Hello,

We run travelling robotics lessons for schools and build our own demonstration equipment. For the session on simple machines we need a small servo-driven crawler robot in the BEAM style: a bare mechanism that visibly crawls, rather than rolls, over classroom carpet tiles. We need ten a year.

It should cross a metre of low-pile carpet within two minutes, with our controller sweeping the servo back and forth once a second. It must do so carrying 30 g: two cells and a relay that pupils add later. Their pins are on a 2.54 mm grid, and they need a free area of 25 by 18 mm. If the robot snags on the carpet and stalls, nothing may stay bent.

The controller gives 4.8 V, 3 W at most, and 50 Hz pulses through a three-way JR plug of 2.54 mm pitch. It has a centre trim and adjustable end points. The robot travels in a foam pocket 105 mm long, 35 mm wide and 40 mm deep, with its lead laid alongside. Everything goes into schools by hand in large sets, so please keep each one under 30 g without the cells and relay.

Expect about a hundred visits a year, ten minutes' running at each, indoors and dry. Our staff must be able to change a worn servo with hand tools.

We would like to pay no more than €90 each, assembled, in one batch of ten. A small jobbing workshop will make them. It will not buy dies or moulds for this quantity, and one person will assemble them at a bench.

Kind regards,
Equipment coordinator

The designer's answer:

**What the carpet and the controller ask**

1. **Walking load.** I allow 27 g for the robot. With 30 g of payload it weighs 0.057 × 9.81 = 0.56 N. Each side carries half. If one side grips and the other drags, both at a friction coefficient of 1, a 9 mm crank needs 2 × 0.28 × 0.009 = 0.005 N m.

2. **Snagged load.** A micro servo that stalls at 0.13 N m is rated to draw 0.6 A × 4.8 V = 2.9 W, just inside the supply's 3 W. On a robot free on the floor, the forces on the two sides are equal and opposite. At the end of the swing each is 0.13 / (2 × 0.009 × cos 32°) = 8.5 N. This load, not walking, sizes the legs.

**Turning one servo into a crawl**

3. **Two legs on a shared parallelogram.** A two-armed horn on the servo shaft and an idle one 54.18 mm ahead of it carry a leg on each side. One leg goes back while the other goes forward. Both have claws that point to the rear, so the leg going back grips and the other slides.
   - A leg fixed rigidly to the servo horn would save the idler. But its front claw, 60 mm ahead of the rear pin, would swing 60 × sin 32° = 32 mm to each side. It would sweep across the carpet rather than step along it, and would fit the 35 mm pocket only if parked straight. In the parallelogram a leg moves sideways by only 9 × (1 − cos 32°) = 1.4 mm.
   - A servo for each leg would add at least 7 g and take the robot to 34 g.

4. **Crank and swing.** At 9 mm and 32° each way, a stroke is 2 × 9 × sin 32° = 9.5 mm, so a cycle gains up to 19 mm. The horn's outer holes, at 13 mm, would give more. But the underside of the round tip is flat over only 2.8 mm, too little for the 3.0 mm end of a pivot bush.

5. **Servo above, shaft down.** This keeps the legs 6 mm high. A servo hung below the chassis would need legs long enough to clear its 22.8 mm case, and a snagged claw would bend them several times as hard. The walking torque of 0.005 N m compares with 0.04 N m continuous. The speed, 128° in a second, compares with 500°/s unloaded.

**Claws that slide one way**

6. **Brass strip, 6 by 1.0 mm.** The front end curls under through 155°, so a round nose meets the pile. The rear end bends down 45°. With one claw snagged, the weakest section is beside a pin hole, where 2.6 mm of width remains: 8.5 N × 5.5 mm / (2.6 × 1.0² / 6) = 108 MPa, well below the yield of half-hard brass, about 360 MPa. If someone holds the body while one claw is caught, that doubles to 216 MPa, still below it. Strip of 0.8 mm would save about 1.7 g, but would then reach about 340 MPa and might stay bent. Strip of 1.5 mm would be stiffer but would add about 4 g to the pair and break the 30 g limit. Laser cutting and bending need no die of their own.

**Pivots that stay free when tight**

7. **Leg bushes.** A leg swivelling on a loose screw would work the screw out of the nylon. Each screw therefore clamps a flanged stainless bush to the horn. The bush's length leaves the leg 0.2 mm of end play with the screw seated at 0.04 N m.

8. **Idler pivot.** The idler is a spare servo horn, which avoids making a second arm. A stainless sleeve stands in its spline socket and turns in the chassis, with 0.4 mm of end play. The servo's reaction puts 0.13 / 0.054 = 2.4 N sideways on it.

**A chassis that is also the pupils' circuit board**

9. **Phenolic laminate, 86.4 by 20.3 by 1.6 mm.** It insulates, and a 2.54 mm grid of 1.0 mm holes takes the relay and cell clips. Aluminium would short their pins. The grid is drilled first and the outline is then routed.

10. **Notches and a backstop.** The rear leg screws are 9 mm long, so they stand up in two notches beside the servo. At 32° they clear the waist by 0.4 mm; at 37° they touch it. With short screws, a wrong pulse could swing the linkage to about 56°, where the legs strike the head of the pivot screw. The notches leave a 12.4 mm waist, which the servo bridges between its two studs.

11. **Servo mounting.** Four M2 nuts on each stud hold the lugs 6.4 mm above the board, so the gear boss clears it by 0.4 mm. Turned spacers would assemble faster but add another lathe job, so the price aim favours nuts.

**What is made and what is bought**

- Chassis: drilled and routed.
- Two legs: laser-cut, bent and tumbled.
- Four leg bushes and one pivot sleeve: turned from 303 bar.
- Bought: servo with lead and JR plug, two A15T horns, M2 screws and nuts, 2 mm screws for plastics.
- For each controller: an adapter, made up at the bench from a short JR extension lead with a resettable fuse in its supply core.

The flat lead drops in front of the servo, turns back over the board, passes under the case and leaves beside the rear stud. It stays clear of the payload area and the right rear leg screw.

**Putting it together**

1. Put the studs up through the chassis and lock each with its lower nuts. Set the upper pair with a depth gauge to 6.4–6.5 mm and lock them against each other.
2. Lay the lead and lower the servo. Feed the lug nuts in from the side and turn them with long-nose pliers.
3. Fit the idler horn, sleeve and pivot screw. Run the first nut down finger-tight and lock the second against it.
4. Power the servo at 1.5 ms and press on the drive horn. Fifteen teeth and a symmetrical horn give 12° steps, so it lands within 6° of square. Fit the horn screw, trim out the rest and set the end points 0.35 ms each side of the trimmed centre.
5. Only then fit the legs, bushes and leg screws.

To change the servo, take out the rear leg screws, horn screw, drive horn and lug nuts, then repeat the centring.

**Check against the brief**

- **One metre in two minutes:** to be tested. Without slip it takes 1000 / 19 = 53 cycles, or 53 s, so over half of each stride may be lost.
- **Payload of 30 g:** met on torque, 0.005 against 0.04 N m.
- **Free area and pin grid:** met, about 31 by 20 mm between the front leg screws' sweep and the lead, against 25 by 18 mm. Pin tails must be trimmed to 1 mm to clear the idler horn, which swings 1.6 mm below the board and can tilt a little in its play.
- **Pocket:** met at 93.3 by 29.6 by 34.7 mm, over the full swing and the screw heads, in 105 by 35 by 40 mm. That leaves 5.4 mm alongside for the flat lead and the 2.6 mm thick plug on edge.
- **Mass:** met at an estimated 27 g, against a limit of 30 g.
- **Supply and plug:** the servo's own lead and plug meet the plug and the 50 Hz pulses. The 3 W limit isn't shown: 2.9 W at stall is a thin margin of 4%, and servos can differ by more. The stall current must be measured before release, and a servo that draws over 3 / 4.8 = 0.62 A exchanged for a lower-current one.
- **Snag and stall:** to be tested. The legs reach 108 MPa, or 216 MPa if someone holds the body while one claw is caught, and should spring back from both. A long stall also heats the motor, and 2.9 W in so small a case can burn fingers. The adapter therefore stays on the controller's outlet, and its resettable fuse is to trip on a stall but not in walking; its rating has to be tested.
- **A hundred visits:** to be tested, about 60,000 cycles. The servo's plastic gears are the likely limit. Indoors and in the dry, no part needs sealing.
- **Servo change with hand tools:** met, though the lug nuts are slow because no socket fits over them.
- **€90:** not costed. The workshop's price for ten sets, the bought parts and the bench time have to be added up before release. The spare horn, nut spacers and die-free parts serve it.

Accepted trade-offs: the robot hardly moves on smooth floors, the leg screw heads ride only 2.6 mm above the claw tips and may brush deeper pile, and the swing depends on correctly set end points.

**Open points**

- The adapter's fuse has to be chosen by test: it must trip at the 0.6 A of a stall and hold at the 0.15 A of walking. The adapter stays with the controller and isn't in the model that follows.
- The robot isn't released to schools until that adapter is ready.
- The 4 mm front leg screws don't fill the nylon with full thread: 4 − 1.7 for the bush − 0.7 for the flat end = 1.6 mm, in a horn 1.8 mm thick. Whether they hold when seated at 0.04 N m has to be tested. If the thread strips, the seating torque must come down to one that still clamps the bush.

design.py (build123d, millimetres) builds the pieces and their assembly, and ends with product, the parts list, where each made piece names the folder of its shop programs. Its other words: bodies: what moves as one, the first standing still; joints: a tree, each at 0 in the pose drawn; loops: pins that close a linkage; couples: gears, screws, belts and cables; cables: drawn only; order: each copy with the way it comes from, and how far; show: about six seconds of the product at work; carries: the load of its use; yearly: how many are made in a year; spec: the ratings, loads, sizes and flows of such a product; drives: what moves each axis; tools: tool points with their payload.

FILE: design.py
"""The a micro servo swings two horns, and two clawed brass legs under them shuffle past each other.

The front is at x = 0. The claws slide forward over carpet and dig in backward, so every stroke moves the body on.
"""

from math import acos, cos, degrees, pi, radians, sin, tan

from build123d import *


# Chassis: plain perforated board, cut along its rows of holes
GRID, GRID_HOLE_D = 2.54, 1.0
COLUMNS, ROWS = 34, 8
BOARD_L, BOARD_W, BOARD_T = COLUMNS * GRID, ROWS * GRID, 1.6
# The rear leg screws swing in two notches. At the end of the swing they clear the front wall by 1.0 and the waist by 0.4, and would touch at 37 degrees.
NOTCH_FROM, NOTCH_TO = 55.0, 29 * GRID
WAIST = 12.4
NOTCH_R = 1.0  # root radius of the notches
M2_CLEAR_D = 2.2
HUB_HOLE_D = 7.0  # clears the servo's shaft and the drive horn's hub
PIVOT_HOLE_D = 3.1  # the pivot sleeve turns in it
LEAST_WEB = 0.45  # between a grid hole and a larger hole

# Linkage: two parallelograms that share both horns
PIVOT_X, SHAFT_X = 3 * GRID, 61.8
SPAN = SHAFT_X - PIVOT_X
CRANK = 9.0
POSE = 26  # the horns' angle from square
SWING = 32  # each way from square, between the controller's end points; 5 degrees more are free for overshoot and play

# Legs: half-hard brass
LEG_W, LEG_T, LEG_H = 6.0, 1.0, 6.0
NOSE = 9.8  # front pin to the front of the curl
HEEL = 10.1  # rear pin to the start of the rear bend
BEND_R = 1.5
CURL_ANGLE, HEEL_ANGLE = 155, 45
CLAW_CORNER_R = 0.5  # spares the fingers
LEG_HOLE_D = 3.4  # swivels on a bush

# Horns: the moulded two-armed nylon ones that are sold with the servo, both alike and both with the hub upward
HORN_T, HORN_EDGE_R = 1.8, 0.4
ARM = 13.0  # axis to the centre of each round tip
TIP_R, ROOT_R = 1.8, 2.5
SPARE_HOLE_D = 1.0  # one in each tip
PILOT_D = 1.5  # the horns' holes for 1.5 mm pushrods: a leg screw forms its thread there and holds about 90 N of pull in front and 100 N at the rear
HUB_D, HUB_H, HUB_BLEND_R, SOCKET_DEPTH = 6.0, 3.4, 3.0, 2.0
LEAD_IN = 0.3  # chamfer on hub and socket
# Micro servo spline A15T, 15 teeth on 3.9 mm, a push fit in the nylon hub
SPLINE_TEETH, SPLINE_D, SPLINE_ROOT_D, SPLINE_L, SPLINE_CHAMFER = 15, 3.9, 3.3, 4.0, 0.4

# Bushes of stainless steel: every pivot's screw clamps one to its horn, and the bush's length gives the end play
BUSH_BORE_D, BUSH_EDGE, BUSH_ROOT_R, END_PLAY = 2.1, 0.1, 0.2, 0.2
LEG_BUSH_D, FLANGE_D, FLANGE_T = LEG_HOLE_D - 0.2, 4.5, 0.5
LEG_BUSH_L = FLANGE_T + END_PLAY + LEG_T
JOURNAL_D, FOOT_D, FOOT_H = PIVOT_HOLE_D - 0.1, SPLINE_ROOT_D - 0.1, 1.6  # the pivot sleeve runs in the board and stands in the idler horn's socket
PIVOT_END_PLAY = 0.4  # takes up the scatter of board and socket, and the sleeve's bedding into the nylon
SLEEVE_L = SOCKET_DEPTH + BOARD_T + PIVOT_END_PLAY

# Fasteners: M2 to ISO 7045 and ISO 4032, and 2 mm self-tapping screws
SCREW_D = 2.0
NUT_AF, NUT_H, NUT_EDGE = 4.0, 1.6, 0.25
NUT_CORNER_D = NUT_AF / cos(radians(30))
PAN_HEAD, TAPPING_HEAD = (4.0, 1.6), (3.8, 1.66)  # across and high
STUD_L, PIVOT_L, REAR_SCREW_L = 12, 10, 9
FRONT_SCREW_L = 4  # 1.6 of full thread in the horn, and its tip passes 1.1 under the board
HORN_SCREW_L, SHAFT_PILOT_D = 6.5, 1.6  # with its pilot hole in the servo's shaft
# Screw ends: length, and diameter at the tip
PLAIN_END, CONE_END, FLAT_END, BLUNT_END, SHARP_END = (0.25, 1.5), (1.0, 0.4), (0.7, 1.3), (1.6, 1.2), (1.6, 0.4)
FORMING_PITCH = 0.8  # of the front leg screws
# The spacers under each lug are four plain nuts: the lower pair locks the stud to the board, and the upper pair is set to the lug's height
SPACER_TURNS = (22, 22, 33, 30)  # how the flats lie on each of them
BOSS_GAP = 0.4  # between the servo's gear boss and the board, however thick the nuts come
LUG_NUT_TURNS, PIVOT_NUT_TURN = (20, 50), 20

# Servo, upside down: x from the shaft's axis, z from the face of the gear boss
CASE_L, CASE_W, CASE_R, WALL = 22.5, 11.5, 1.1, 0.8
CASE_X = (CASE_L - CASE_W) / 2
BOSS_R, BOSS_H = 5.7, 3.8
DECK_Z, LID_Z, CASE_H, LID_WALL = 8.8, 20.4, 22.8, 0.6
EDGE_R, SEAM = 0.4, 0.15
LUG_Z, LUG_T, LUG_L, LUG_PITCH, LUG_ROOT_W, LUG_TIP_W, LUG_R = 6.0, 1.0, 32.0, 28.0, 10.0, 8.0, 2.0  # a lug nut's corners turn 0.4 clear of the case
POST_R = 1.05
CASE_SCREW_D, CASE_SCREW_L, CASE_SCREW_END = 1.2, 18, (0.2, 0.9)
CASE_HEAD, CASE_HEAD_SEAT_D, CASE_HEAD_SINK = (2.0, 0.8), 2.4, 0.3
GROMMET_L, GROMMET_W, GROMMET_T, GROMMET_R, GROMMET_DROOP = 3.6, 4.4, 2.0, 0.3, 1.1
COLLAR = (1.0, 5.4, 2.8)
MOTOR_D, MOTOR_FLATS, MOTOR_L, CAP_H, CAP_BOSS_D, CAP_BOSS_H = 10.0, 8.0, 9.4, 1.4, 3.2, 0.5
POT_D, POT_H, POT_BUSH_D, POT_BUSH_H = 9.0, 4.5, 4.0, 2.4
CORE_D, INNER_WIRE_D = 1.0, 0.7

# The case's further features
PINION_BOSS_R, LUG_SLOT, RIB_PITCH, PINION_HOLE_D, CASE_SCREW_CLEAR_D = 2.7, 1.0, 3.6, 3.0, 1.3
LEAD_SLOT = (3.4, 1.3)
RUN = 0.06  # play of the servo's bores and thrust faces
AXLE_D, AXLE_FLATS, AXLE_FLAT_L, AXLE_SEAT_D, THRUST_D = 1.2, 0.8, 2.0, 2.0, 5.0
# Gear train, motor first, 231:1 in all: module, pinion teeth, wheel teeth
STAGES = ((0.2, 9, 45), (0.2, 10, 44), (0.3, 8, 28), (0.3, 9, 27))
CENTRES, PRESSURE_ANGLE, SHIFT, PINION_ADDENDUM, BACKLASH = 5.4, 20, 0.45, 0.85, 0.04
# The heights between which each stage's pinion and wheel lie
PINION_Z = ((7.4, 8.7), (6.1, 7.5), (4.5, 6.2), (1.2, 4.8))
WHEEL_Z = ((7.5, 8.5), (6.2, 7.2), (4.8, 6.0), (1.4, 4.3))
# Inside the motor
MOTOR_SHAFT_D, CAN_WALL, MAGNET_BORE_D, COMMUTATOR_D = 1.0, 0.4, 6.2, 2.0
ARMATURE_D, ARMATURE_Z, ARMATURE_L, POLE_SLOT = 5.8, 1.2, 6.0, (2.6, 0.8)
TAG, MOTOR_TAG_Y, POT_TAG_X, POT_TAG_PITCH = (0.3, 0.9, 1.0), 2.8, 3.0, 2.0  # solder tags
# The amplifier, with the places and sizes of its control chip, two half bridges and capacitor
AMP_L, AMP_W, AMP_T, AMP_X, AMP_Z = 8.6, 9.7, 0.6, 0.9, 18.6
AMP_PARTS = (((-2.0, 0, -1.0), (3.0, 4.4, 1.0)), ((0, -3.6, -1.0), (2.9, 1.6, 1.0)), ((0, 3.6, -1.0), (2.9, 1.6, 1.0)), ((0.5, 3.2, AMP_T), (2.0, 1.25, 1.0)))
# Three-way JR plug, 2.54 mm pitch, on the floor at the lead's end
PLUG_L, PLUG_W, PLUG_T, PLUG_KEY, PLUG_WAY_L, PLUG_WIRE_WAY, PLUG_PIN_WAY = 14.0, 7.9, 2.6, 0.6, 3.0, 1.6, 0.9
PLUG_PLACE = Location((125.0, -27.0, 0), (0, 0, -35))

# Heights above the floor
HORN_Z = LEG_H
LEG_SCREW_Z = HORN_Z - LEG_BUSH_L
BOARD_Z = HORN_Z + HUB_H  # the board rests on the idler horn's hub
BOARD_TOP = BOARD_Z + BOARD_T
SERVO_Z = BOARD_TOP + BOSS_GAP
LUG_SEAT_Z = SERVO_Z + LUG_Z
SPACER_ZS = (BOARD_TOP, BOARD_TOP + NUT_H, LUG_SEAT_Z - 2 * NUT_H, LUG_SEAT_Z - NUT_H)
SOCKET_Z = HUB_H - SOCKET_DEPTH  # the socket's floor, above the horn's underside
PIVOT_NUT_Z = HORN_Z + SOCKET_Z + SLEEVE_L

STUD_XS = [SHAFT_X + CASE_X + side * LUG_PITCH / 2 for side in (-1, 1)]
CHASSIS_HOLES = [(PIVOT_X, PIVOT_HOLE_D), (SHAFT_X, HUB_HOLE_D), *[(x, M2_CLEAR_D) for x in STUD_XS]]
POSTS = [(CASE_X + i * (CASE_L / 2 - POST_R), j * (CASE_W / 2 - POST_R)) for i in (-1, 1) for j in (-1, 1)]
STEPS = [wheel / pinion for _, pinion, wheel in STAGES]
MOTOR_X, MOTOR_Z = 2 * CENTRES, DECK_Z + WALL
POT_TOP = MOTOR_Z + POT_BUSH_H + POT_H
GROMMET_Z = LID_Z - GROMMET_T / 2

# Straight lengths of the claws, such that both tips stand on the floor
CURL_R = BEND_R + LEG_T
CURL_X = CURL_R - NOSE
FRONT_CLAW = (LEG_H - CURL_R * (1 - cos(radians(CURL_ANGLE)))) / sin(radians(CURL_ANGLE))
REAR_CLAW = (LEG_H - CURL_R + BEND_R * cos(radians(HEEL_ANGLE))) / sin(radians(HEEL_ANGLE))

ON_BASE = (Align.CENTER, Align.CENTER, Align.MIN)
UNDER_BASE = (Align.CENTER, Align.CENTER, Align.MAX)
FLIPPED = (180, 0, 0)
UP, DOWN = [0, 0, 1], [0, 0, -1]


def polar(r, angle):
    return r * cos(radians(angle)), r * sin(radians(angle))


def grid_holes():
    """The centres of the board's holes, with those that its edges halve."""
    def in_notch(x, y):
        return NOTCH_FROM < x < NOTCH_TO - GRID / 2 and abs(y) > WAIST / 2

    def crowded(x, y):
        return any(Vector(x - at, y).length < (d + GRID_HOLE_D) / 2 + LEAST_WEB for at, d in CHASSIS_HOLES)

    places = [(i * GRID, j * GRID - BOARD_W / 2) for j in range(ROWS + 1) for i in range(COLUMNS + 1)]
    return [p for p in places if not in_notch(*p) and not crowded(*p)]


def chassis_outline():
    with BuildSketch() as outline:
        Rectangle(BOARD_L, BOARD_W, align=(Align.MIN, Align.CENTER))
        with Locations(*[((NOTCH_FROM + NOTCH_TO) / 2, side * BOARD_W / 2) for side in (-1, 1)]):
            RectangleRounded(NOTCH_TO - NOTCH_FROM, BOARD_W - WAIST, NOTCH_R, mode=Mode.SUBTRACT)
    return outline.sketch


def make_chassis():
    with BuildPart() as chassis:
        extrude(chassis_outline(), amount=BOARD_T)
        with BuildSketch():
            with Locations(*grid_holes()):
                Circle(GRID_HOLE_D / 2)
            for x, d in CHASSIS_HOLES:
                with Locations((x, 0)):
                    Circle(d / 2)
        extrude(amount=BOARD_T, mode=Mode.SUBTRACT)
    return chassis.part


def make_leg():
    """The origin is on the floor under the front pin. Both claws point to the rear."""
    curl, heel = Vector(CURL_X, LEG_H - CURL_R), Vector(SPAN + HEEL, LEG_H - CURL_R)
    with BuildPart() as leg:
        with BuildSketch(Plane.XZ):
            with BuildLine():
                tips = []
                for r in (CURL_R, BEND_R):
                    front = CenterArc(curl, r, 90, CURL_ANGLE)
                    rear = CenterArc(heel, r, 90, -HEEL_ANGLE)
                    Line(front @ 0, rear @ 0)
                    front_claw = PolarLine(front @ 1, FRONT_CLAW, CURL_ANGLE - 180)
                    rear_claw = PolarLine(rear @ 1, REAR_CLAW, -HEEL_ANGLE)
                    tips.append((front_claw @ 1, rear_claw @ 1))
                for outer, inner in zip(*tips):
                    Line(outer, inner)
            make_face()
        extrude(amount=LEG_W / 2, both=True)
        fillet([e for e in leg.edges().filter_by(GeomType.LINE) if abs(e.length - LEG_T) < 1e-6], CLAW_CORNER_R)
        with Locations((0, 0, LEG_H), (SPAN, 0, LEG_H)):
            Hole(LEG_HOLE_D / 2, LEG_T)
    return leg.part


def horn_outline():
    """Two tapered arms along y, with round tips, on a round hub."""
    flank = degrees(acos((ROOT_R - TIP_R) / ARM))
    x, y = polar(TIP_R, 90 - flank)
    root = ROOT_R / sin(radians(flank))
    with BuildSketch() as outline:
        Polygon((root, 0), (x, ARM + y), (-x, ARM + y), (-root, 0), (-x, -ARM - y), (x, -ARM - y), align=None)
        with Locations((0, ARM), (0, -ARM)):
            Circle(TIP_R)
        Circle(HUB_D / 2)
        fillet([v for v in outline.vertices() if ROOT_R / 2 < abs(v.Y) < HUB_D / 2], HUB_BLEND_R)
    return outline.sketch


def spline_points():
    return [polar((SPLINE_ROOT_D if k % 2 else SPLINE_D) / 2, k * 180 / SPLINE_TEETH) for k in range(2 * SPLINE_TEETH)]


def servo_horn():
    with BuildPart() as horn:
        extrude(horn_outline(), amount=HORN_T)
        fillet(horn.edges().filter_by(Plane.XY), HORN_EDGE_R)
        with Locations((0, 0, HORN_T / 2)):
            Cylinder(HUB_D / 2, HUB_H - HORN_T / 2, align=ON_BASE)
        chamfer(horn.edges().group_by(Axis.Z)[-1], LEAD_IN)
        with BuildSketch(Plane.XY.offset(SOCKET_Z)):
            Polygon(*spline_points(), align=None)
        extrude(amount=SOCKET_DEPTH, mode=Mode.SUBTRACT)
        with Locations((0, 0, HUB_H)):
            CounterSinkHole(M2_CLEAR_D / 2, SPLINE_D / 2 + LEAD_IN / 2, counter_sink_angle=90)
        for y, d in ((CRANK, PILOT_D), (ARM, SPARE_HOLE_D)):
            with Locations((0, -y, HORN_T), (0, y, HORN_T)):
                Hole(d / 2)
    return horn.part


def make_drive_horn():
    return servo_horn()


def make_idler_horn():
    return servo_horn()


def leg_bush_profile():
    """Radius and height along the outside, from the flange up to the end that seats on the horn."""
    flange, shank = FLANGE_D / 2, LEG_BUSH_D / 2
    return [(flange - BUSH_EDGE, 0), (flange, BUSH_EDGE), (flange, FLANGE_T), (shank, FLANGE_T), (shank, LEG_BUSH_L - BUSH_EDGE), (shank - BUSH_EDGE, LEG_BUSH_L)]


def pivot_sleeve_profile():
    """Radius and height along the outside, from the foot up to the end that takes the nuts."""
    foot, journal = FOOT_D / 2, JOURNAL_D / 2
    return [(foot - BUSH_EDGE, 0), (foot, BUSH_EDGE), (foot, FOOT_H), (journal, FOOT_H + BUSH_EDGE), (journal, SLEEVE_L - BUSH_EDGE), (journal - BUSH_EDGE, SLEEVE_L)]


def make_leg_bush():
    with BuildPart() as bush:
        with BuildSketch(Plane.XZ) as section:
            Polygon((BUSH_BORE_D / 2, 0), *leg_bush_profile(), (BUSH_BORE_D / 2, LEG_BUSH_L), align=None)
            fillet(section.vertices().sort_by_distance((LEG_BUSH_D / 2, FLANGE_T))[0], BUSH_ROOT_R)
        revolve(axis=Axis.Z)
    return bush.part


def make_pivot_sleeve():
    with BuildPart() as sleeve:
        with BuildSketch(Plane.XZ):
            Polygon((BUSH_BORE_D / 2, 0), *pivot_sleeve_profile(), (BUSH_BORE_D / 2, SLEEVE_L), align=None)
        revolve(axis=Axis.Z)
    return sleeve.part


def pan_screw(d, length, head, end):
    """A cross-recessed pan head on z = 0, with the shank below it."""
    (head_d, head_h), (end_l, tip_d) = head, end
    rim, crown = (head_d / 2, 0.45 * head_h), (0.3 * head_d, head_h)
    with BuildPart() as screw:
        with BuildSketch(Plane.XZ):
            with BuildLine():
                Polyline(crown, (0, head_h), (0, -length), (tip_d / 2, -length), (d / 2, end_l - length), (d / 2, 0), (head_d / 2, 0), rim)
                RadiusArc(rim, crown, -0.6 * head_h)
            make_face()
        revolve(axis=Axis.Z)
        with Locations((0, 0, head_h)):
            for turn in (0, 90):
                Box(0.5 * head_d, 0.12 * head_d, 0.6 * head_h, rotation=(0, 0, turn), align=UNDER_BASE, mode=Mode.SUBTRACT)
    return screw.part


def make_stud():
    return pan_screw(SCREW_D, STUD_L, PAN_HEAD, PLAIN_END)


def make_pivot_screw():
    return pan_screw(SCREW_D, PIVOT_L, PAN_HEAD, CONE_END)


def make_rear_leg_screw():
    return pan_screw(SCREW_D, REAR_SCREW_L, TAPPING_HEAD, BLUNT_END)


def make_front_leg_screw():
    return pan_screw(SCREW_D, FRONT_SCREW_L, TAPPING_HEAD, FLAT_END)


def make_horn_screw():
    return pan_screw(SCREW_D, HORN_SCREW_L, TAPPING_HEAD, SHARP_END)


def make_nut():
    """An M2 nut, with its corners chamfered on both faces."""
    low, high, inner, outer = 0, NUT_H, NUT_CORNER_D / 2 - NUT_EDGE, NUT_CORNER_D / 2 + NUT_EDGE
    with BuildPart() as nut:
        with BuildSketch():
            RegularPolygon(NUT_CORNER_D / 2, 6)
        extrude(amount=NUT_H)
        with BuildSketch(Plane.XZ):
            Polygon((SCREW_D / 2, low), (inner, low), (outer, low + 2 * NUT_EDGE), (outer, high - 2 * NUT_EDGE), (inner, high), (SCREW_D / 2, high), align=None)
        revolve(axis=Axis.Z, mode=Mode.INTERSECT)
    return nut.part


def case_outline(z):
    with BuildSketch(Plane.XY.offset(z)) as outline:
        with Locations((CASE_X, 0)):
            RectangleRounded(CASE_L, CASE_W, CASE_R)
    return outline.sketch


def case_room(z):
    """The inside of the servo's case, between its four screw posts."""
    with BuildSketch(Plane.XY.offset(z)) as room:
        with Locations((CASE_X, 0)):
            Rectangle(CASE_L - 2 * WALL, CASE_W - 2 * WALL)
        with Locations(*POSTS):
            Circle(POST_R, mode=Mode.SUBTRACT)
    return room.sketch


def boss_outline(inset):
    with BuildSketch(Plane.XY.offset(inset)) as outline:
        Circle(BOSS_R - inset)
        with Locations((CENTRES, 0)):
            Circle(PINION_BOSS_R - inset)
    return outline.sketch


def lug_outline():
    root, tip = CASE_L / 2 - CASE_R, LUG_L / 2
    rear = [(root, -LUG_ROOT_W / 2), (tip, -LUG_TIP_W / 2), (tip, LUG_TIP_W / 2), (root, LUG_ROOT_W / 2)]
    with BuildSketch(Plane.XY.offset(LUG_Z)) as lugs:
        with Locations((CASE_X, 0)):
            Polygon(*rear, *[(-x, -y) for x, y in rear], align=None)
        ends = lugs.vertices().group_by(Axis.X)
        fillet(ends[0] + ends[-1], LUG_R)
        with Locations((CASE_X, 0)):
            with GridLocations(LUG_PITCH, 0, 2, 1):
                Circle(M2_CLEAR_D / 2, mode=Mode.SUBTRACT)
            with GridLocations(LUG_L, 0, 2, 1):
                Rectangle(LUG_L - LUG_PITCH, LUG_SLOT, mode=Mode.SUBTRACT)
    return lugs.sketch


def make_servo_gear_cover():
    with BuildPart() as cover:
        extrude(case_outline(BOSS_H), amount=DECK_Z - BOSS_H)
        fillet(cover.edges().group_by(Axis.Z)[0], EDGE_R)
        extrude(boss_outline(0), amount=BOSS_H + EDGE_R)
        fillet(cover.edges().group_by(Axis.Z)[0], EDGE_R)
        extrude(lug_outline(), amount=LUG_T)
        extrude(case_room(BOSS_H + WALL), amount=DECK_Z, mode=Mode.SUBTRACT)
        extrude(boss_outline(WALL), amount=BOSS_H, mode=Mode.SUBTRACT)
        with Locations((CENTRES, 0, WALL / 2)):
            Cylinder(AXLE_SEAT_D / 2, PINION_Z[-1][0] - RUN - WALL / 2, align=ON_BASE)
            Cylinder(AXLE_D / 2, BOSS_H, align=ON_BASE, mode=Mode.SUBTRACT)
        Cylinder((SPLINE_D + RUN) / 2, WALL, align=ON_BASE, mode=Mode.SUBTRACT)
        with Locations(*[(x, y, DECK_Z) for x, y in POSTS]):
            Hole(CASE_SCREW_D / 2, DECK_Z - BOSS_H - WALL / 4)
    return cover.part


def make_servo_case():
    room_w = CASE_W - 2 * WALL
    with BuildPart() as case:
        extrude(case_outline(DECK_Z), amount=LID_Z - DECK_Z)
        chamfer(case.edges().group_by(Axis.Z)[0], SEAM)
        extrude(case_room(MOTOR_Z), amount=LID_Z, mode=Mode.SUBTRACT)
        # Ribs grip the motor's flats and the potentiometer, and carry the amplifier
        with Locations((MOTOR_X, 0, MOTOR_Z)), GridLocations(RIB_PITCH, (room_w + MOTOR_FLATS) / 2, 2, 2):
            Box(WALL, (room_w - MOTOR_FLATS) / 2, MOTOR_L, align=ON_BASE)
        with Locations((0, 0, MOTOR_Z)), GridLocations(0, (room_w + POT_D) / 2, 1, 2):
            Box(WALL, (room_w - POT_D) / 2, AMP_Z - MOTOR_Z, align=ON_BASE)
        for x, d in ((0, AXLE_D + RUN), (CENTRES, AXLE_D), (MOTOR_X, PINION_HOLE_D)):
            with Locations((x, 0, MOTOR_Z)):
                Hole(d / 2, WALL)
        with Locations(*[(x, y, LID_Z) for x, y in POSTS]):
            Hole(CASE_SCREW_CLEAR_D / 2)
        with Locations((-CASE_W / 2, 0, GROMMET_Z)):
            Box(3 * WALL, GROMMET_W, GROMMET_T, mode=Mode.SUBTRACT)
    return case.part


def make_servo_lid():
    with BuildPart() as lid:
        extrude(case_outline(LID_Z), amount=CASE_H - LID_Z)
        fillet(lid.edges().group_by(Axis.Z)[-1], EDGE_R)
        chamfer(lid.edges().group_by(Axis.Z)[0], SEAM)
        extrude(case_room(LID_Z), amount=CASE_H - LID_Z - LID_WALL, mode=Mode.SUBTRACT)
        with Locations(*[(x, y, CASE_H) for x, y in POSTS]):
            CounterBoreHole(CASE_SCREW_CLEAR_D / 2, CASE_HEAD_SEAT_D / 2, CASE_HEAD_SINK)
    return lid.part


def make_servo_screw():
    return pan_screw(CASE_SCREW_D, CASE_SCREW_L, CASE_HEAD, CASE_SCREW_END)


def sleeve_sections(w, t):
    sections = []
    for x, drop in ((0, 0), (-GROMMET_L, GROMMET_DROOP)):
        with BuildSketch(Plane.YZ.offset(x)) as section:
            with Locations((0, -drop)):
                RectangleRounded(w, t, GROMMET_R)
        sections.append(section.sketch)
    return sections


def make_servo_grommet():
    """The origin is in the middle of its notch, on the outer face of the case."""
    outward, inward = (Align.MAX, Align.CENTER, Align.CENTER), (Align.MIN, Align.CENTER, Align.CENTER)
    with BuildPart() as grommet:
        loft(sleeve_sections(GROMMET_W, GROMMET_T))
        Box(*COLLAR, align=outward)
        Box(WALL, GROMMET_W, GROMMET_T, align=inward)
        loft(sleeve_sections(*LEAD_SLOT), mode=Mode.SUBTRACT)
        Box(WALL, *LEAD_SLOT, align=inward, mode=Mode.SUBTRACT)
    return grommet.part


def gear_outline(module, teeth, shift, addendum, first_tooth, z):
    """Involute teeth, the first of them centred on the angle first_tooth."""
    alpha, pitch_r = radians(PRESSURE_ANGLE), module * teeth / 2
    root_r, tip_r = pitch_r + module * (shift - 1.25), pitch_r + module * (shift + addendum)
    thickness = module * (pi / 2 + 2 * shift * tan(alpha)) - BACKLASH / 2

    def half_angle(r):
        roll = acos(min(pitch_r * cos(alpha) / r, 1))
        return degrees(thickness / (2 * pitch_r) + tan(alpha) - alpha - tan(roll) + roll)

    with BuildSketch(Plane.XY.offset(z)) as outline:
        with BuildLine():
            for k in range(teeth):
                middle = first_tooth + k * 360 / teeth
                rising, falling = ([polar(r, middle + side * half_angle(r)) for r in (root_r, (root_r + tip_r) / 2, tip_r)] for side in (-1, 1))
                ThreePointArc(*rising)
                Line(rising[-1], falling[-1])
                ThreePointArc(*falling[::-1])
                Line(falling[0], polar(root_r, middle + 360 / teeth - half_angle(root_r)))
        make_face()
    return outline.sketch


def pinion(stage, toward):
    """Outline and face width, with a tooth toward the wheel that it drives."""
    (module, teeth, _), (low, high) = STAGES[stage], PINION_Z[stage]
    return gear_outline(module, teeth, SHIFT, PINION_ADDENDUM, toward, low), high - low


def wheel(stage, toward):
    """Outline and face width, with a gap toward the pinion that drives it."""
    (module, _, teeth), (low, high) = STAGES[stage], WHEEL_Z[stage]
    return gear_outline(module, teeth, -SHIFT, 1, toward + 180 / teeth, low), high - low


def cluster_gear(stage, driven_from, drives_toward):
    with BuildPart() as gear:
        extrude(*wheel(stage, driven_from), dir=UP)
        extrude(*pinion(stage + 1, drives_toward), dir=UP)
        Cylinder((AXLE_D + RUN) / 2, DECK_Z, align=ON_BASE, mode=Mode.SUBTRACT)
    return gear.part


def make_servo_first_gear():
    return cluster_gear(0, 0, 180)


def make_servo_second_gear():
    return cluster_gear(1, 0, 0)


def make_servo_third_gear():
    return cluster_gear(2, 180, 180)


def pot_shaft_end():
    """The flatted end by which the output gear turns the potentiometer."""
    with BuildSketch(Plane.XY.offset(WHEEL_Z[-1][1] - AXLE_FLAT_L)) as end:
        Circle(AXLE_D / 2)
        Rectangle(2 * AXLE_D, AXLE_FLATS, mode=Mode.INTERSECT)
    return end.sketch


def make_servo_output():
    with BuildPart() as output:
        Cylinder(SPLINE_D / 2 + RUN, SPLINE_L, align=UNDER_BASE)
        chamfer(output.edges().group_by(Axis.Z)[0], SPLINE_CHAMFER + RUN)
        with BuildSketch():
            Polygon(*spline_points(), align=None)
        extrude(amount=-SPLINE_L, mode=Mode.INTERSECT)
        Cylinder(SPLINE_D / 2, WHEEL_Z[-1][0], align=ON_BASE)
        with Locations((0, 0, WALL + RUN)):
            Cylinder(THRUST_D / 2, WHEEL_Z[-1][0] - WALL - RUN, align=ON_BASE)
        extrude(*wheel(3, 0), dir=UP)
        with Locations((0, 0, -SPLINE_L)):
            Cylinder(SHAFT_PILOT_D / 2, HORN_SCREW_L - SOCKET_Z + WALL, align=ON_BASE, mode=Mode.SUBTRACT)
        extrude(pot_shaft_end(), amount=AXLE_FLAT_L, mode=Mode.SUBTRACT)
    return output.part


def make_servo_pot_shaft():
    """The second gear runs loose on it. The disc at its top carries the wiper."""
    disc_z = POT_TOP - POT_H + WALL + RUN
    with BuildPart() as shaft:
        extrude(pot_shaft_end(), amount=AXLE_FLAT_L)
        with Locations((0, 0, disc_z)):
            Cylinder(AXLE_D / 2, disc_z - WHEEL_Z[-1][1], align=UNDER_BASE)
            Cylinder(POT_D / 2 - 2 * WALL, POT_H - 2 * (WALL + RUN), align=ON_BASE)
    return shaft.part


def make_servo_pot():
    with BuildPart() as pot:
        Cylinder(POT_BUSH_D / 2, POT_BUSH_H, align=ON_BASE)
        with Locations((0, 0, POT_BUSH_H)):
            Cylinder(POT_D / 2, POT_H, align=ON_BASE)
        with Locations((0, 0, POT_BUSH_H + POT_H - WALL)):
            Cylinder(POT_D / 2 - WALL, POT_H - 2 * WALL, align=UNDER_BASE, mode=Mode.SUBTRACT)
        Cylinder((AXLE_D + RUN) / 2, POT_BUSH_H + WALL, align=ON_BASE, mode=Mode.SUBTRACT)
        with Locations((POT_TAG_X, 0, POT_BUSH_H + POT_H)), GridLocations(0, POT_TAG_PITCH, 1, 3):
            Box(*TAG, align=ON_BASE)
    return pot.part


def make_servo_axle():
    with BuildPart() as axle:
        Cylinder(AXLE_D / 2, MOTOR_Z - WALL / 2, align=ON_BASE)
    return axle.part


def motor_outline():
    with BuildSketch() as outline:
        Circle(MOTOR_D / 2)
        Rectangle(2 * MOTOR_D, MOTOR_FLATS, mode=Mode.INTERSECT)
    return outline.sketch


def make_servo_motor():
    """The can with its magnets."""
    with BuildPart() as motor:
        extrude(motor_outline(), amount=MOTOR_L)
        with Locations((0, 0, MOTOR_L)):
            CounterBoreHole((MOTOR_SHAFT_D + RUN) / 2, MAGNET_BORE_D / 2, MOTOR_L - CAN_WALL)
    return motor.part


def make_servo_motor_cap():
    with BuildPart() as cap:
        extrude(motor_outline(), amount=CAP_H)
        with Locations((0, 0, CAP_H)):
            Cylinder(CAP_BOSS_D / 2, CAP_BOSS_H, align=ON_BASE)
            with GridLocations(0, 2 * MOTOR_TAG_Y, 1, 2):
                Box(*TAG, align=ON_BASE)
        Cylinder((MOTOR_SHAFT_D + RUN) / 2, CAP_H, align=ON_BASE, mode=Mode.SUBTRACT)
    return cap.part


def make_servo_rotor():
    """Three-pole armature, commutator, shaft and pinion."""
    with BuildPart() as rotor:
        with Locations((0, 0, MOTOR_Z + ARMATURE_Z)):
            Cylinder(ARMATURE_D / 2, ARMATURE_L, align=ON_BASE)
            with PolarLocations(ARMATURE_D / 2, 3):
                Box(*POLE_SLOT, ARMATURE_L, align=ON_BASE, mode=Mode.SUBTRACT)
        with Locations((0, 0, MOTOR_Z + CAN_WALL + RUN)):
            Cylinder(COMMUTATOR_D / 2, MOTOR_L - CAN_WALL - 2 * RUN, align=ON_BASE)
        with Locations((0, 0, PINION_Z[0][1])):
            Cylinder(MOTOR_SHAFT_D / 2, MOTOR_Z + MOTOR_L + CAP_H - RUN - PINION_Z[0][1], align=ON_BASE)
        extrude(*pinion(0, 180), dir=UP)
    return rotor.part


def make_servo_amplifier():
    with BuildPart() as amplifier:
        Box(AMP_L, AMP_W, AMP_T, align=ON_BASE)
        for place, size in AMP_PARTS:
            with Locations(place):
                Box(*size, align=ON_BASE)
    return amplifier.part


def make_plug():
    """The lead enters at the origin. Two bevelled edges key it."""
    with BuildPart() as plug:
        Box(PLUG_L, PLUG_W, PLUG_T, align=(Align.MIN, Align.CENTER, Align.MIN))
        chamfer(plug.edges().filter_by(Axis.X).group_by(Axis.Z)[-1], PLUG_KEY)
        for x, size in ((0, PLUG_WIRE_WAY), (PLUG_L, PLUG_PIN_WAY)):
            with Locations((x, 0, PLUG_T / 2)), GridLocations(0, GRID, 1, 3):
                Box(2 * PLUG_WAY_L, size, size, mode=Mode.SUBTRACT)
    return plug.part


def in_servo(x=0.0, y=0.0, z=0.0):
    return [SHAFT_X + x, y, SERVO_Z + z]


def pin(axis_x, side, z):
    """A leg's pin on the horn that turns about axis_x. Side -1 is the left leg, 1 the right."""
    x, y = polar(side * CRANK, POSE + 90)
    return [axis_x + x, y, z]


def turns_of(stage):
    """Turns of that stage's pinion for one turn of the output."""
    return -STEPS[stage] * (turns_of(stage + 1) if stage < len(STAGES) - 1 else 1)


def geared(x, stage):
    return Location(in_servo(x), (0, 0, POSE * turns_of(stage)))


# The flat lead: the places of its middle core, each with the way from there to the signal core
LEAD = [
    *[(in_servo(-CASE_W / 2 - GROMMET_L * k, 0, GROMMET_Z - GROMMET_DROOP * k), (0, 1, 0)) for k in (0, 0.5, 1)],
    # It twists on its way down and turns back just over the board
    ((51.4, 0.0, 29.0), (0.0, 1.0, 0.0)),
    ((50.4, 0.0, 26.8), (0.4, 0.9, -0.1)),
    ((49.8, 0.0, 24.2), (0.9, 0.4, -0.2)),
    ((49.0, 0.1, 21.3), (0.9, -0.3, -0.2)),
    ((47.4, 0.1, 17.9), (0.7, -0.7, -0.2)),
    ((46.3, 0.2, 15.0), (0.7, -0.7, 0.0)),
    ((46.8, 0.6, 12.7), (0.7, -0.7, 0.0)),
    ((49.0, 2.0, 11.7), (0.7, -0.7, 0.0)),
    # It rises clear of the right rear leg screw, runs along the case on edge and crosses under it
    ((51.8, 4.2, 12.1), (0.7, -0.7, -0.1)),
    ((54.5, 6.6, 14.7), (0.3, -0.9, 0.1)),
    ((57.8, 7.3, 16.4), (-0.2, -0.7, 0.7)),
    ((62.0, 6.5, 16.4), (0.0, -0.1, 1.0)),
    ((66.8, 6.6, 16.0), (0.2, 0.4, 0.9)),
    ((70.8, 6.5, 14.0), (0.4, 0.2, 0.9)),
    ((72.9, 4.3, 12.9), (0.2, -0.1, 1.0)),
    ((74.3, 1.5, 12.6), (-0.1, -0.1, 1.0)),
    ((75.9, -1.4, 12.6), (-0.1, -0.1, 1.0)),
    # It leaves beside the rear stud
    ((79.0, -3.1, 12.6), UP),
    ((84.2, -4.6, 12.6), UP),
    ((88.7, -5.4, 12.6), (0, 0.1, 1)),
    ((95.2, -7.2, 12.6), (0.1, 0.2, 1)),
    ((101.7, -10.2, 12.6), (0.2, 0.3, 0.9)),
    ((107.3, -13.8, 12.4), (0.3, 0.4, 0.9)),
    # It sinks to the plug
    ((113.5, -18.5, 8.5), (0.8, 0.4, 0.5)),
    ((118.0, -22.1, 3.4), (0.6, 0.8, 0.1)),
]
LEAD_PAD_X = -2.4
# From their pads on the amplifier toward the motor's tags
RED_MOTOR_WAY = [(3.5, -2.4), (6.3, -2.6, 21.0), (8.5, -1.4, 21.5), (9.6, 1.0, 21.5)]
BLACK_MOTOR_WAY = [(2.0, -4.0), (6.0, -4.1, 20.4), (8.8, -3.6, 20.9)]


def wire(d, finish, points):
    """A wire on the chassis that runs smoothly through the points."""
    spots = [Vector(*p) for p in points]
    chords = [(b - a) / (b - a).length ** 2 for a, b in zip(spots, spots[1:])]
    ways = [(before + after).normalized() for before, after in zip([chords[0], *chords], [*chords, chords[-1]])]
    return {"d": d, "finish": finish, "through": [["chassis", list(p), list(way)] for p, way in zip(spots, ways)]}


def lead_core(k, finish):
    """Core k of the lead, from the amplifier to the plug: -1 ground, 0 supply, 1 signal."""
    pad = in_servo(LEAD_PAD_X, k * CORE_D, AMP_Z + AMP_T + CORE_D / 2)
    run = [Vector(*at) + Vector(*way).normalized() * k * CORE_D for at, way in LEAD]
    contact = [(PLUG_PLACE * Pos(x, k * GRID, PLUG_T / 2)).position for x in (-PLUG_WAY_L / 2, 0, PLUG_WAY_L)]
    return wire(CORE_D, finish, [pad, *run, *contact])


def motor_wire(side, finish, way):
    pad = (*way[0], AMP_Z + AMP_T + INNER_WIRE_D / 2)
    tag = (MOTOR_X - TAG[0] / 2, side * MOTOR_TAG_Y, MOTOR_Z + MOTOR_L + CAP_H + TAG[2] / 2)
    return wire(INNER_WIRE_D, finish, [in_servo(*p) for p in (pad, *way[1:], tag)])


def pot_wire(k, finish):
    return wire(INNER_WIRE_D, finish, [in_servo(POT_TAG_X, k * POT_TAG_PITCH, z) for z in (POT_TOP + TAG[2], AMP_Z)])


if __name__ == "__main__":
    leg, leg_bush, nut, stud, servo_screw = make_leg(), make_leg_bush(), make_nut(), make_stud(), make_servo_screw()
    front_leg_screw, rear_leg_screw = make_front_leg_screw(), make_rear_leg_screw()
    assembly = Compound(children=[
        Location((0, 0, BOARD_Z)) * make_chassis(),  # Chassis-1
        *[Location(pin(PIVOT_X, side, 0)) * leg for side in (-1, 1)],  # Leg
        Location((SHAFT_X, 0, HORN_Z), (0, 0, POSE)) * make_drive_horn(),  # Drive horn-1
        Location((PIVOT_X, 0, HORN_Z), (0, 0, POSE)) * make_idler_horn(),  # Idler horn-1
        *[Location(pin(x, side, LEG_SCREW_Z)) * leg_bush for x in (PIVOT_X, SHAFT_X) for side in (-1, 1)],  # Leg bush
        *[Location(pin(PIVOT_X, side, LEG_SCREW_Z), FLIPPED) * front_leg_screw for side in (-1, 1)],  # Front leg screw
        *[Location(pin(SHAFT_X, side, LEG_SCREW_Z), FLIPPED) * rear_leg_screw for side in (-1, 1)],  # Rear leg screw
        Location((SHAFT_X, 0, HORN_Z), FLIPPED) * make_horn_screw(),  # Horn screw-1
        Location((PIVOT_X, 0, HORN_Z + SOCKET_Z)) * make_pivot_sleeve(),  # Pivot sleeve-1
        Location((PIVOT_X, 0, HORN_Z), FLIPPED) * make_pivot_screw(),  # Pivot screw-1
        *[Location((PIVOT_X, 0, PIVOT_NUT_Z + k * NUT_H), (0, 0, PIVOT_NUT_TURN)) * nut for k in range(2)],  # Pivot nut
        *[Location((x, 0, BOARD_Z), FLIPPED) * stud for x in STUD_XS],  # Stud
        *[Location((x, 0, z), (0, 0, turn)) * nut for x in STUD_XS for z, turn in zip(SPACER_ZS, SPACER_TURNS)],  # Spacer
        *[Location((x, 0, LUG_SEAT_Z + LUG_T), (0, 0, turn)) * nut for x, turn in zip(STUD_XS, LUG_NUT_TURNS)],  # Lug nut
        Location(in_servo()) * make_servo_gear_cover(),  # Servo gear cover-1
        Location(in_servo()) * make_servo_case(),  # Servo case-1
        Location(in_servo()) * make_servo_lid(),  # Servo lid-1
        *[Location(in_servo(x, y, CASE_H - CASE_HEAD_SINK)) * servo_screw for x, y in POSTS],  # Servo screw
        Location(in_servo(-CASE_W / 2, 0, GROMMET_Z)) * make_servo_grommet(),  # Servo grommet-1
        Location(in_servo(MOTOR_X, 0, MOTOR_Z)) * make_servo_motor(),  # Servo motor-1
        Location(in_servo(MOTOR_X, 0, MOTOR_Z + MOTOR_L)) * make_servo_motor_cap(),  # Servo motor cap-1
        geared(MOTOR_X, 0) * make_servo_rotor(),  # Servo rotor-1
        geared(CENTRES, 1) * make_servo_first_gear(),  # Servo first gear-1
        geared(0, 2) * make_servo_second_gear(),  # Servo second gear-1
        geared(CENTRES, 3) * make_servo_third_gear(),  # Servo third gear-1
        Location(in_servo(), (0, 0, POSE)) * make_servo_output(),  # Servo output-1
        Location(in_servo(CENTRES, 0, WALL / 2)) * make_servo_axle(),  # Servo axle-1
        Location(in_servo(z=MOTOR_Z)) * make_servo_pot(),  # Servo pot-1
        Location(in_servo(), (0, 0, POSE)) * make_servo_pot_shaft(),  # Servo pot shaft-1
        Location(in_servo(AMP_X, 0, AMP_Z)) * make_servo_amplifier(),  # Servo amplifier-1
        PLUG_PLACE * make_plug(),  # Plug-1
    ])

BLACK, WHITE, RED, ORANGE = "black plastic", "white plastic", "#e8302e plastic", "#fa7a32 plastic"
PLATED = "nickel plated steel"
SMOKED, SMOKED_THIN = "#181b19 translucent plastic", "#181b19 clear"

# The servo is bought as one unit of 7 g, ready assembled with its case screws and lead.
# Its parts have a finish, their chief material and grams; windings, magnets, brushes and tracks are left out
SERVO = "micro servo 4.8 V 0.13 N m, 231:1 gearbox"
SERVO_PARTS = {
    "Servo gear cover": (SMOKED, "PC", 0.7),
    "Servo case": (SMOKED, "PC", 1.0),
    "Servo lid": (SMOKED_THIN, "PC", 0.3),
    "Servo screw": (PLATED, "steel", 0.15),
    "Servo grommet": ("black rubber", "rubber", 0.05),
    "Servo motor": ("dark grey steel", "steel", 2.0),
    "Servo motor cap": (WHITE, "PA6", 0.15),
    "Servo rotor": ("copper", "copper", 0.9),
    "Servo first gear": (WHITE, "acetal (POM)", 0.08),
    "Servo second gear": (WHITE, "acetal (POM)", 0.08),
    "Servo third gear": (WHITE, "acetal (POM)", 0.1),
    "Servo output": (WHITE, "acetal (POM)", 0.25),
    "Servo axle": ("steel", "steel", 0.08),
    "Servo pot": ("#b5a642 plastic", "PA6", 0.4),
    "Servo pot shaft": ("steel", "steel", 0.2),
    "Servo amplifier": ("#1d4a33 plastic", "FR4", 0.3),
}
SERVO_COPIES = [f"{name}-{k + 1}" for name in SERVO_PARTS for k in range(len(POSTS) if name == "Servo screw" else 1)]
HORN = {"finish": WHITE, "material": "PA6", "grams": 0.25}
PIN_Z = LEG_H - LEG_T / 2

product = {
    "name": "BEAM robot",
    "yearly": 10,
    "pieces": {
        "Chassis": {"folder": "chassis", "material": "phenolic laminate", "finish": "#f2a444 plastic"},
        "Leg": {"folder": "leg", "material": "brass C260", "finish": "brass"},
        "Leg bush": {"folder": "leg_bush", "material": "stainless steel 303", "finish": "stainless steel"},
        "Pivot sleeve": {"folder": "pivot_sleeve", "material": "stainless steel 303", "finish": "stainless steel"},
        "Drive horn": {"bought": "two-armed micro servo horn A15T, packed with the servo", **HORN},
        "Idler horn": {"bought": "two-armed micro servo horn A15T, spare", **HORN},
        "Front leg screw": {
            "bought": f"pan-head thread-forming screw for plastics 2 x {FRONT_SCREW_L}, flat end", "finish": "blackened steel", "material": "steel", "grams": 0.2,
            "threads": [{"male": True, "d": SCREW_D, "pitch": -FORMING_PITCH, "from": [0, 0, 0], "to": [0, 0, -FRONT_SCREW_L]}],
        },
        "Rear leg screw": {"bought": f"TAPPING 2x{REAR_SCREW_L}", "finish": "blackened steel"},  # of the blunt-ended form
        "Horn screw": {"bought": f"TAPPING 2x{HORN_SCREW_L}", "finish": "blackened steel"},
        "Pivot screw": {"bought": f"ISO7045 M2x{PIVOT_L}", "finish": PLATED},
        "Stud": {"bought": f"ISO7045 M2x{STUD_L}", "finish": PLATED},
        "Pivot nut": {"bought": "ISO4032 M2", "finish": PLATED},
        "Spacer": {"bought": "ISO4032 M2", "finish": PLATED},
        "Lug nut": {"bought": "ISO4032 M2", "finish": PLATED},
        "Plug": {"bought": "JR plug, 3-way, 2.54 mm pitch, 3 A", "finish": BLACK, "material": "PA6", "grams": 0.4},  # its three crimped contacts are left out
        **{name: {"bought": SERVO, "finish": finish, "material": material, "grams": grams} for name, (finish, material, grams) in SERVO_PARTS.items()},
    },
    "bodies": {
        "chassis": ["Chassis-1"],
        "drive horn": ["Drive horn-1", "Servo output-1", "Servo pot shaft-1", "Horn screw-1", "Rear leg screw-1", "Rear leg screw-2", "Leg bush-3", "Leg bush-4"],
        "idler horn": ["Idler horn-1", "Pivot sleeve-1", "Pivot screw-1", "Pivot nut-1", "Pivot nut-2", "Front leg screw-1", "Front leg screw-2", "Leg bush-1", "Leg bush-2"],
        "left leg": ["Leg-1"],
        "right leg": ["Leg-2"],
        "rotor": ["Servo rotor-1"],
        "first gear": ["Servo first gear-1"],
        "second gear": ["Servo second gear-1"],
        "third gear": ["Servo third gear-1"],
    },
    "joints": [
        {"name": "stride", "type": "hinge", "on": "chassis", "moves": "drive horn", "at": in_servo(), "axis": UP, "range": [-SWING - POSE, SWING - POSE]},
        # The hips and the idler have no stops of their own: the linkage takes them through the same angle as the stride.
        {"name": "left hip", "type": "hinge", "on": "drive horn", "moves": "left leg", "at": pin(SHAFT_X, -1, PIN_Z), "axis": UP},
        {"name": "right hip", "type": "hinge", "on": "drive horn", "moves": "right leg", "at": pin(SHAFT_X, 1, PIN_Z), "axis": UP},
        {"name": "idler", "type": "hinge", "on": "chassis", "moves": "idler horn", "at": [PIVOT_X, 0, BOARD_Z + BOARD_T / 2], "axis": UP},
        {"name": "third gear", "type": "hinge", "on": "chassis", "moves": "third gear", "at": in_servo(CENTRES, 0, WHEEL_Z[2][0]), "axis": UP},
        {"name": "second gear", "type": "hinge", "on": "chassis", "moves": "second gear", "at": in_servo(0, 0, WHEEL_Z[1][0]), "axis": UP},
        {"name": "first gear", "type": "hinge", "on": "chassis", "moves": "first gear", "at": in_servo(CENTRES, 0, WHEEL_Z[0][0]), "axis": UP},
        {"name": "rotor", "type": "hinge", "on": "chassis", "moves": "rotor", "at": in_servo(MOTOR_X, 0, MOTOR_Z), "axis": UP},
    ],
    "loops": [{"between": [name, "idler horn"], "at": pin(PIVOT_X, side, PIN_Z), "axis": UP} for name, side in (("left leg", -1), ("right leg", 1))],
    "couples": [
        {"follows": "third gear", "drive": "stride", "ratio": -STEPS[3], "between": ["Servo third gear-1", "Servo output-1"]},
        {"follows": "second gear", "drive": "third gear", "ratio": -STEPS[2], "between": ["Servo second gear-1", "Servo third gear-1"]},
        {"follows": "first gear", "drive": "second gear", "ratio": -STEPS[1], "between": ["Servo first gear-1", "Servo second gear-1"]},
        {"follows": "rotor", "drive": "first gear", "ratio": -STEPS[0], "between": ["Servo rotor-1", "Servo first gear-1"]},
    ],
    # The motor stalls at 0.9 mN m and runs free at 20,000 rpm; the four stages pass on 63% of its torque.
    # Each stroke draws one leg 9.5 mm back under the body, which gains up to 19 mm a cycle on carpet and next to nothing on a smooth floor.
    # Walking with the payload asks 0.005 N m. The controller's end points end the swing; the servo itself could turn further.
    "drives": [{"joint": "stride", "by": ["Servo case-1", "Servo output-1"], "rated": 0.04, "peak": 0.13, "speed": 500, "brake": False}],
    # The free part of the chassis can carry two cells and a relay.
    "tools": [{"on": "Chassis-1", "at": [PIVOT_X + SPAN / 2, 0, BOARD_TOP], "payload_kg": 0.03}],
    "carries": [{"on": ["Chassis-1"], "newtons": 0.3}],
    # Supply: one rail, 4.8 V from a servo controller with centre trim and end points, through a fused adapter to the plug; 0.15 A walking and 0.6 A stalled,
    # on the red and black cores (28 AWG, 1.4 A).
    # Command: pulses at 50 Hz on the orange core, to the servo's amplifier. The servo turns 90 degrees a millisecond, so the end points
    # are 0.35 ms each side of the trimmed centre: 1.15 to 1.85 ms about 1.5. Wider pulses are not allowed: at 0.41 ms a rear leg screw meets the board.
    # Motor: from the amplifier's bridge by a red and a black wire. Potentiometer, 5 kohm: to the amplifier by three wires.
    "cables": [
        lead_core(-1, BLACK),
        lead_core(0, RED),
        lead_core(1, ORANGE),
        motor_wire(1, RED, RED_MOTOR_WAY),
        motor_wire(-1, BLACK, BLACK_MOTOR_WAY),
        *[pot_wire(k, finish) for k, finish in ((-1, BLACK), (0, ORANGE), (1, RED))],
    ],
    "order": [
        {"put": ["Chassis-1"]},
        {"put": ["Stud-1", "Stud-2"], "from": DOWN, "travel": 15},
        # The lower two nuts are run down with a nut driver, the stud held from below; the first makes the stud fast.
        # The upper two are not drawn down on them, but locked against each other with 0.1 N m while long-nose pliers hold the third,
        # so that a depth gauge finds the top face 6.4 to 6.5 over the board on both studs. The lugs then seat with the gear boss clear.
        *[{"put": [f"Spacer-{k + 1}", f"Spacer-{k + 1 + len(SPACER_TURNS)}"], "from": UP, "travel": 15} for k in range(len(SPACER_TURNS))],
        {"put": SERVO_COPIES, "from": UP, "travel": 20},
        {"put": ["Plug-1"], "from": UP, "travel": 10},  # it comes on the servo's lead, which is laid before the servo is lowered
        # The lug nuts come in from the side, under the grommet, and are turned by their flats with long-nose pliers, as no socket goes between stud and case.
        {"put": ["Lug nut-1", "Lug nut-2"], "path": [[0, 0, 4], [0, -15, 0]]},
        {"group": "pivot", "steps": [
            {"put": ["Idler horn-1"]},
            {"put": ["Pivot sleeve-1"], "from": UP, "travel": 6},
            {"put": ["Pivot screw-1"], "from": DOWN, "travel": 12},
        ]},
        {"put": ["@pivot"], "from": DOWN, "travel": 12},
        {"put": ["Pivot nut-1"], "from": UP, "travel": 10},  # finger-tight on the sleeve and no more, as the sleeve stands on nylon
        {"put": ["Pivot nut-2"], "from": UP, "travel": 10},  # locked against the first with 0.1 N m, while long-nose pliers hold that one by its flats
        # The rest goes in with the robot on its back. The servo holds its centre on 1.5 ms pulses, and the horn goes on as square as the spline allows.
        # The last 6 degrees at most (0.07 ms) are trimmed out and the end points set while no leg screw can yet meet the board.
        {"put": ["Drive horn-1"], "from": DOWN, "travel": 10},
        {"put": ["Horn screw-1"], "from": DOWN, "travel": 10},
        {"put": ["Leg-1", "Leg-2"], "from": DOWN, "travel": 10},
        {"put": [f"Leg bush-{k + 1}" for k in range(4)], "from": DOWN, "travel": 6},
        {"put": ["Front leg screw-1", "Front leg screw-2", "Rear leg screw-1", "Rear leg screw-2"], "from": DOWN, "travel": 12},  # each seated on its bush with 0.04 N m
    ],
    "show": [
        *[{"move": {"stride": (-1) ** (k + 1) * SWING - POSE}, "seconds": seconds} for k, seconds in enumerate((1.3, 1.3, 0.8, 0.8, 0.5, 0.5, 0.5))],
        {"move": {"stride": 0}, "seconds": 0.5},
    ],
    # The mass is an estimate from the parts, with the lead.
    "spec": {"grams": 27, "volts": 4.8, "watts": 3, "loads": [{"joint": "stride", "newton_metres": 0.13}]},
}
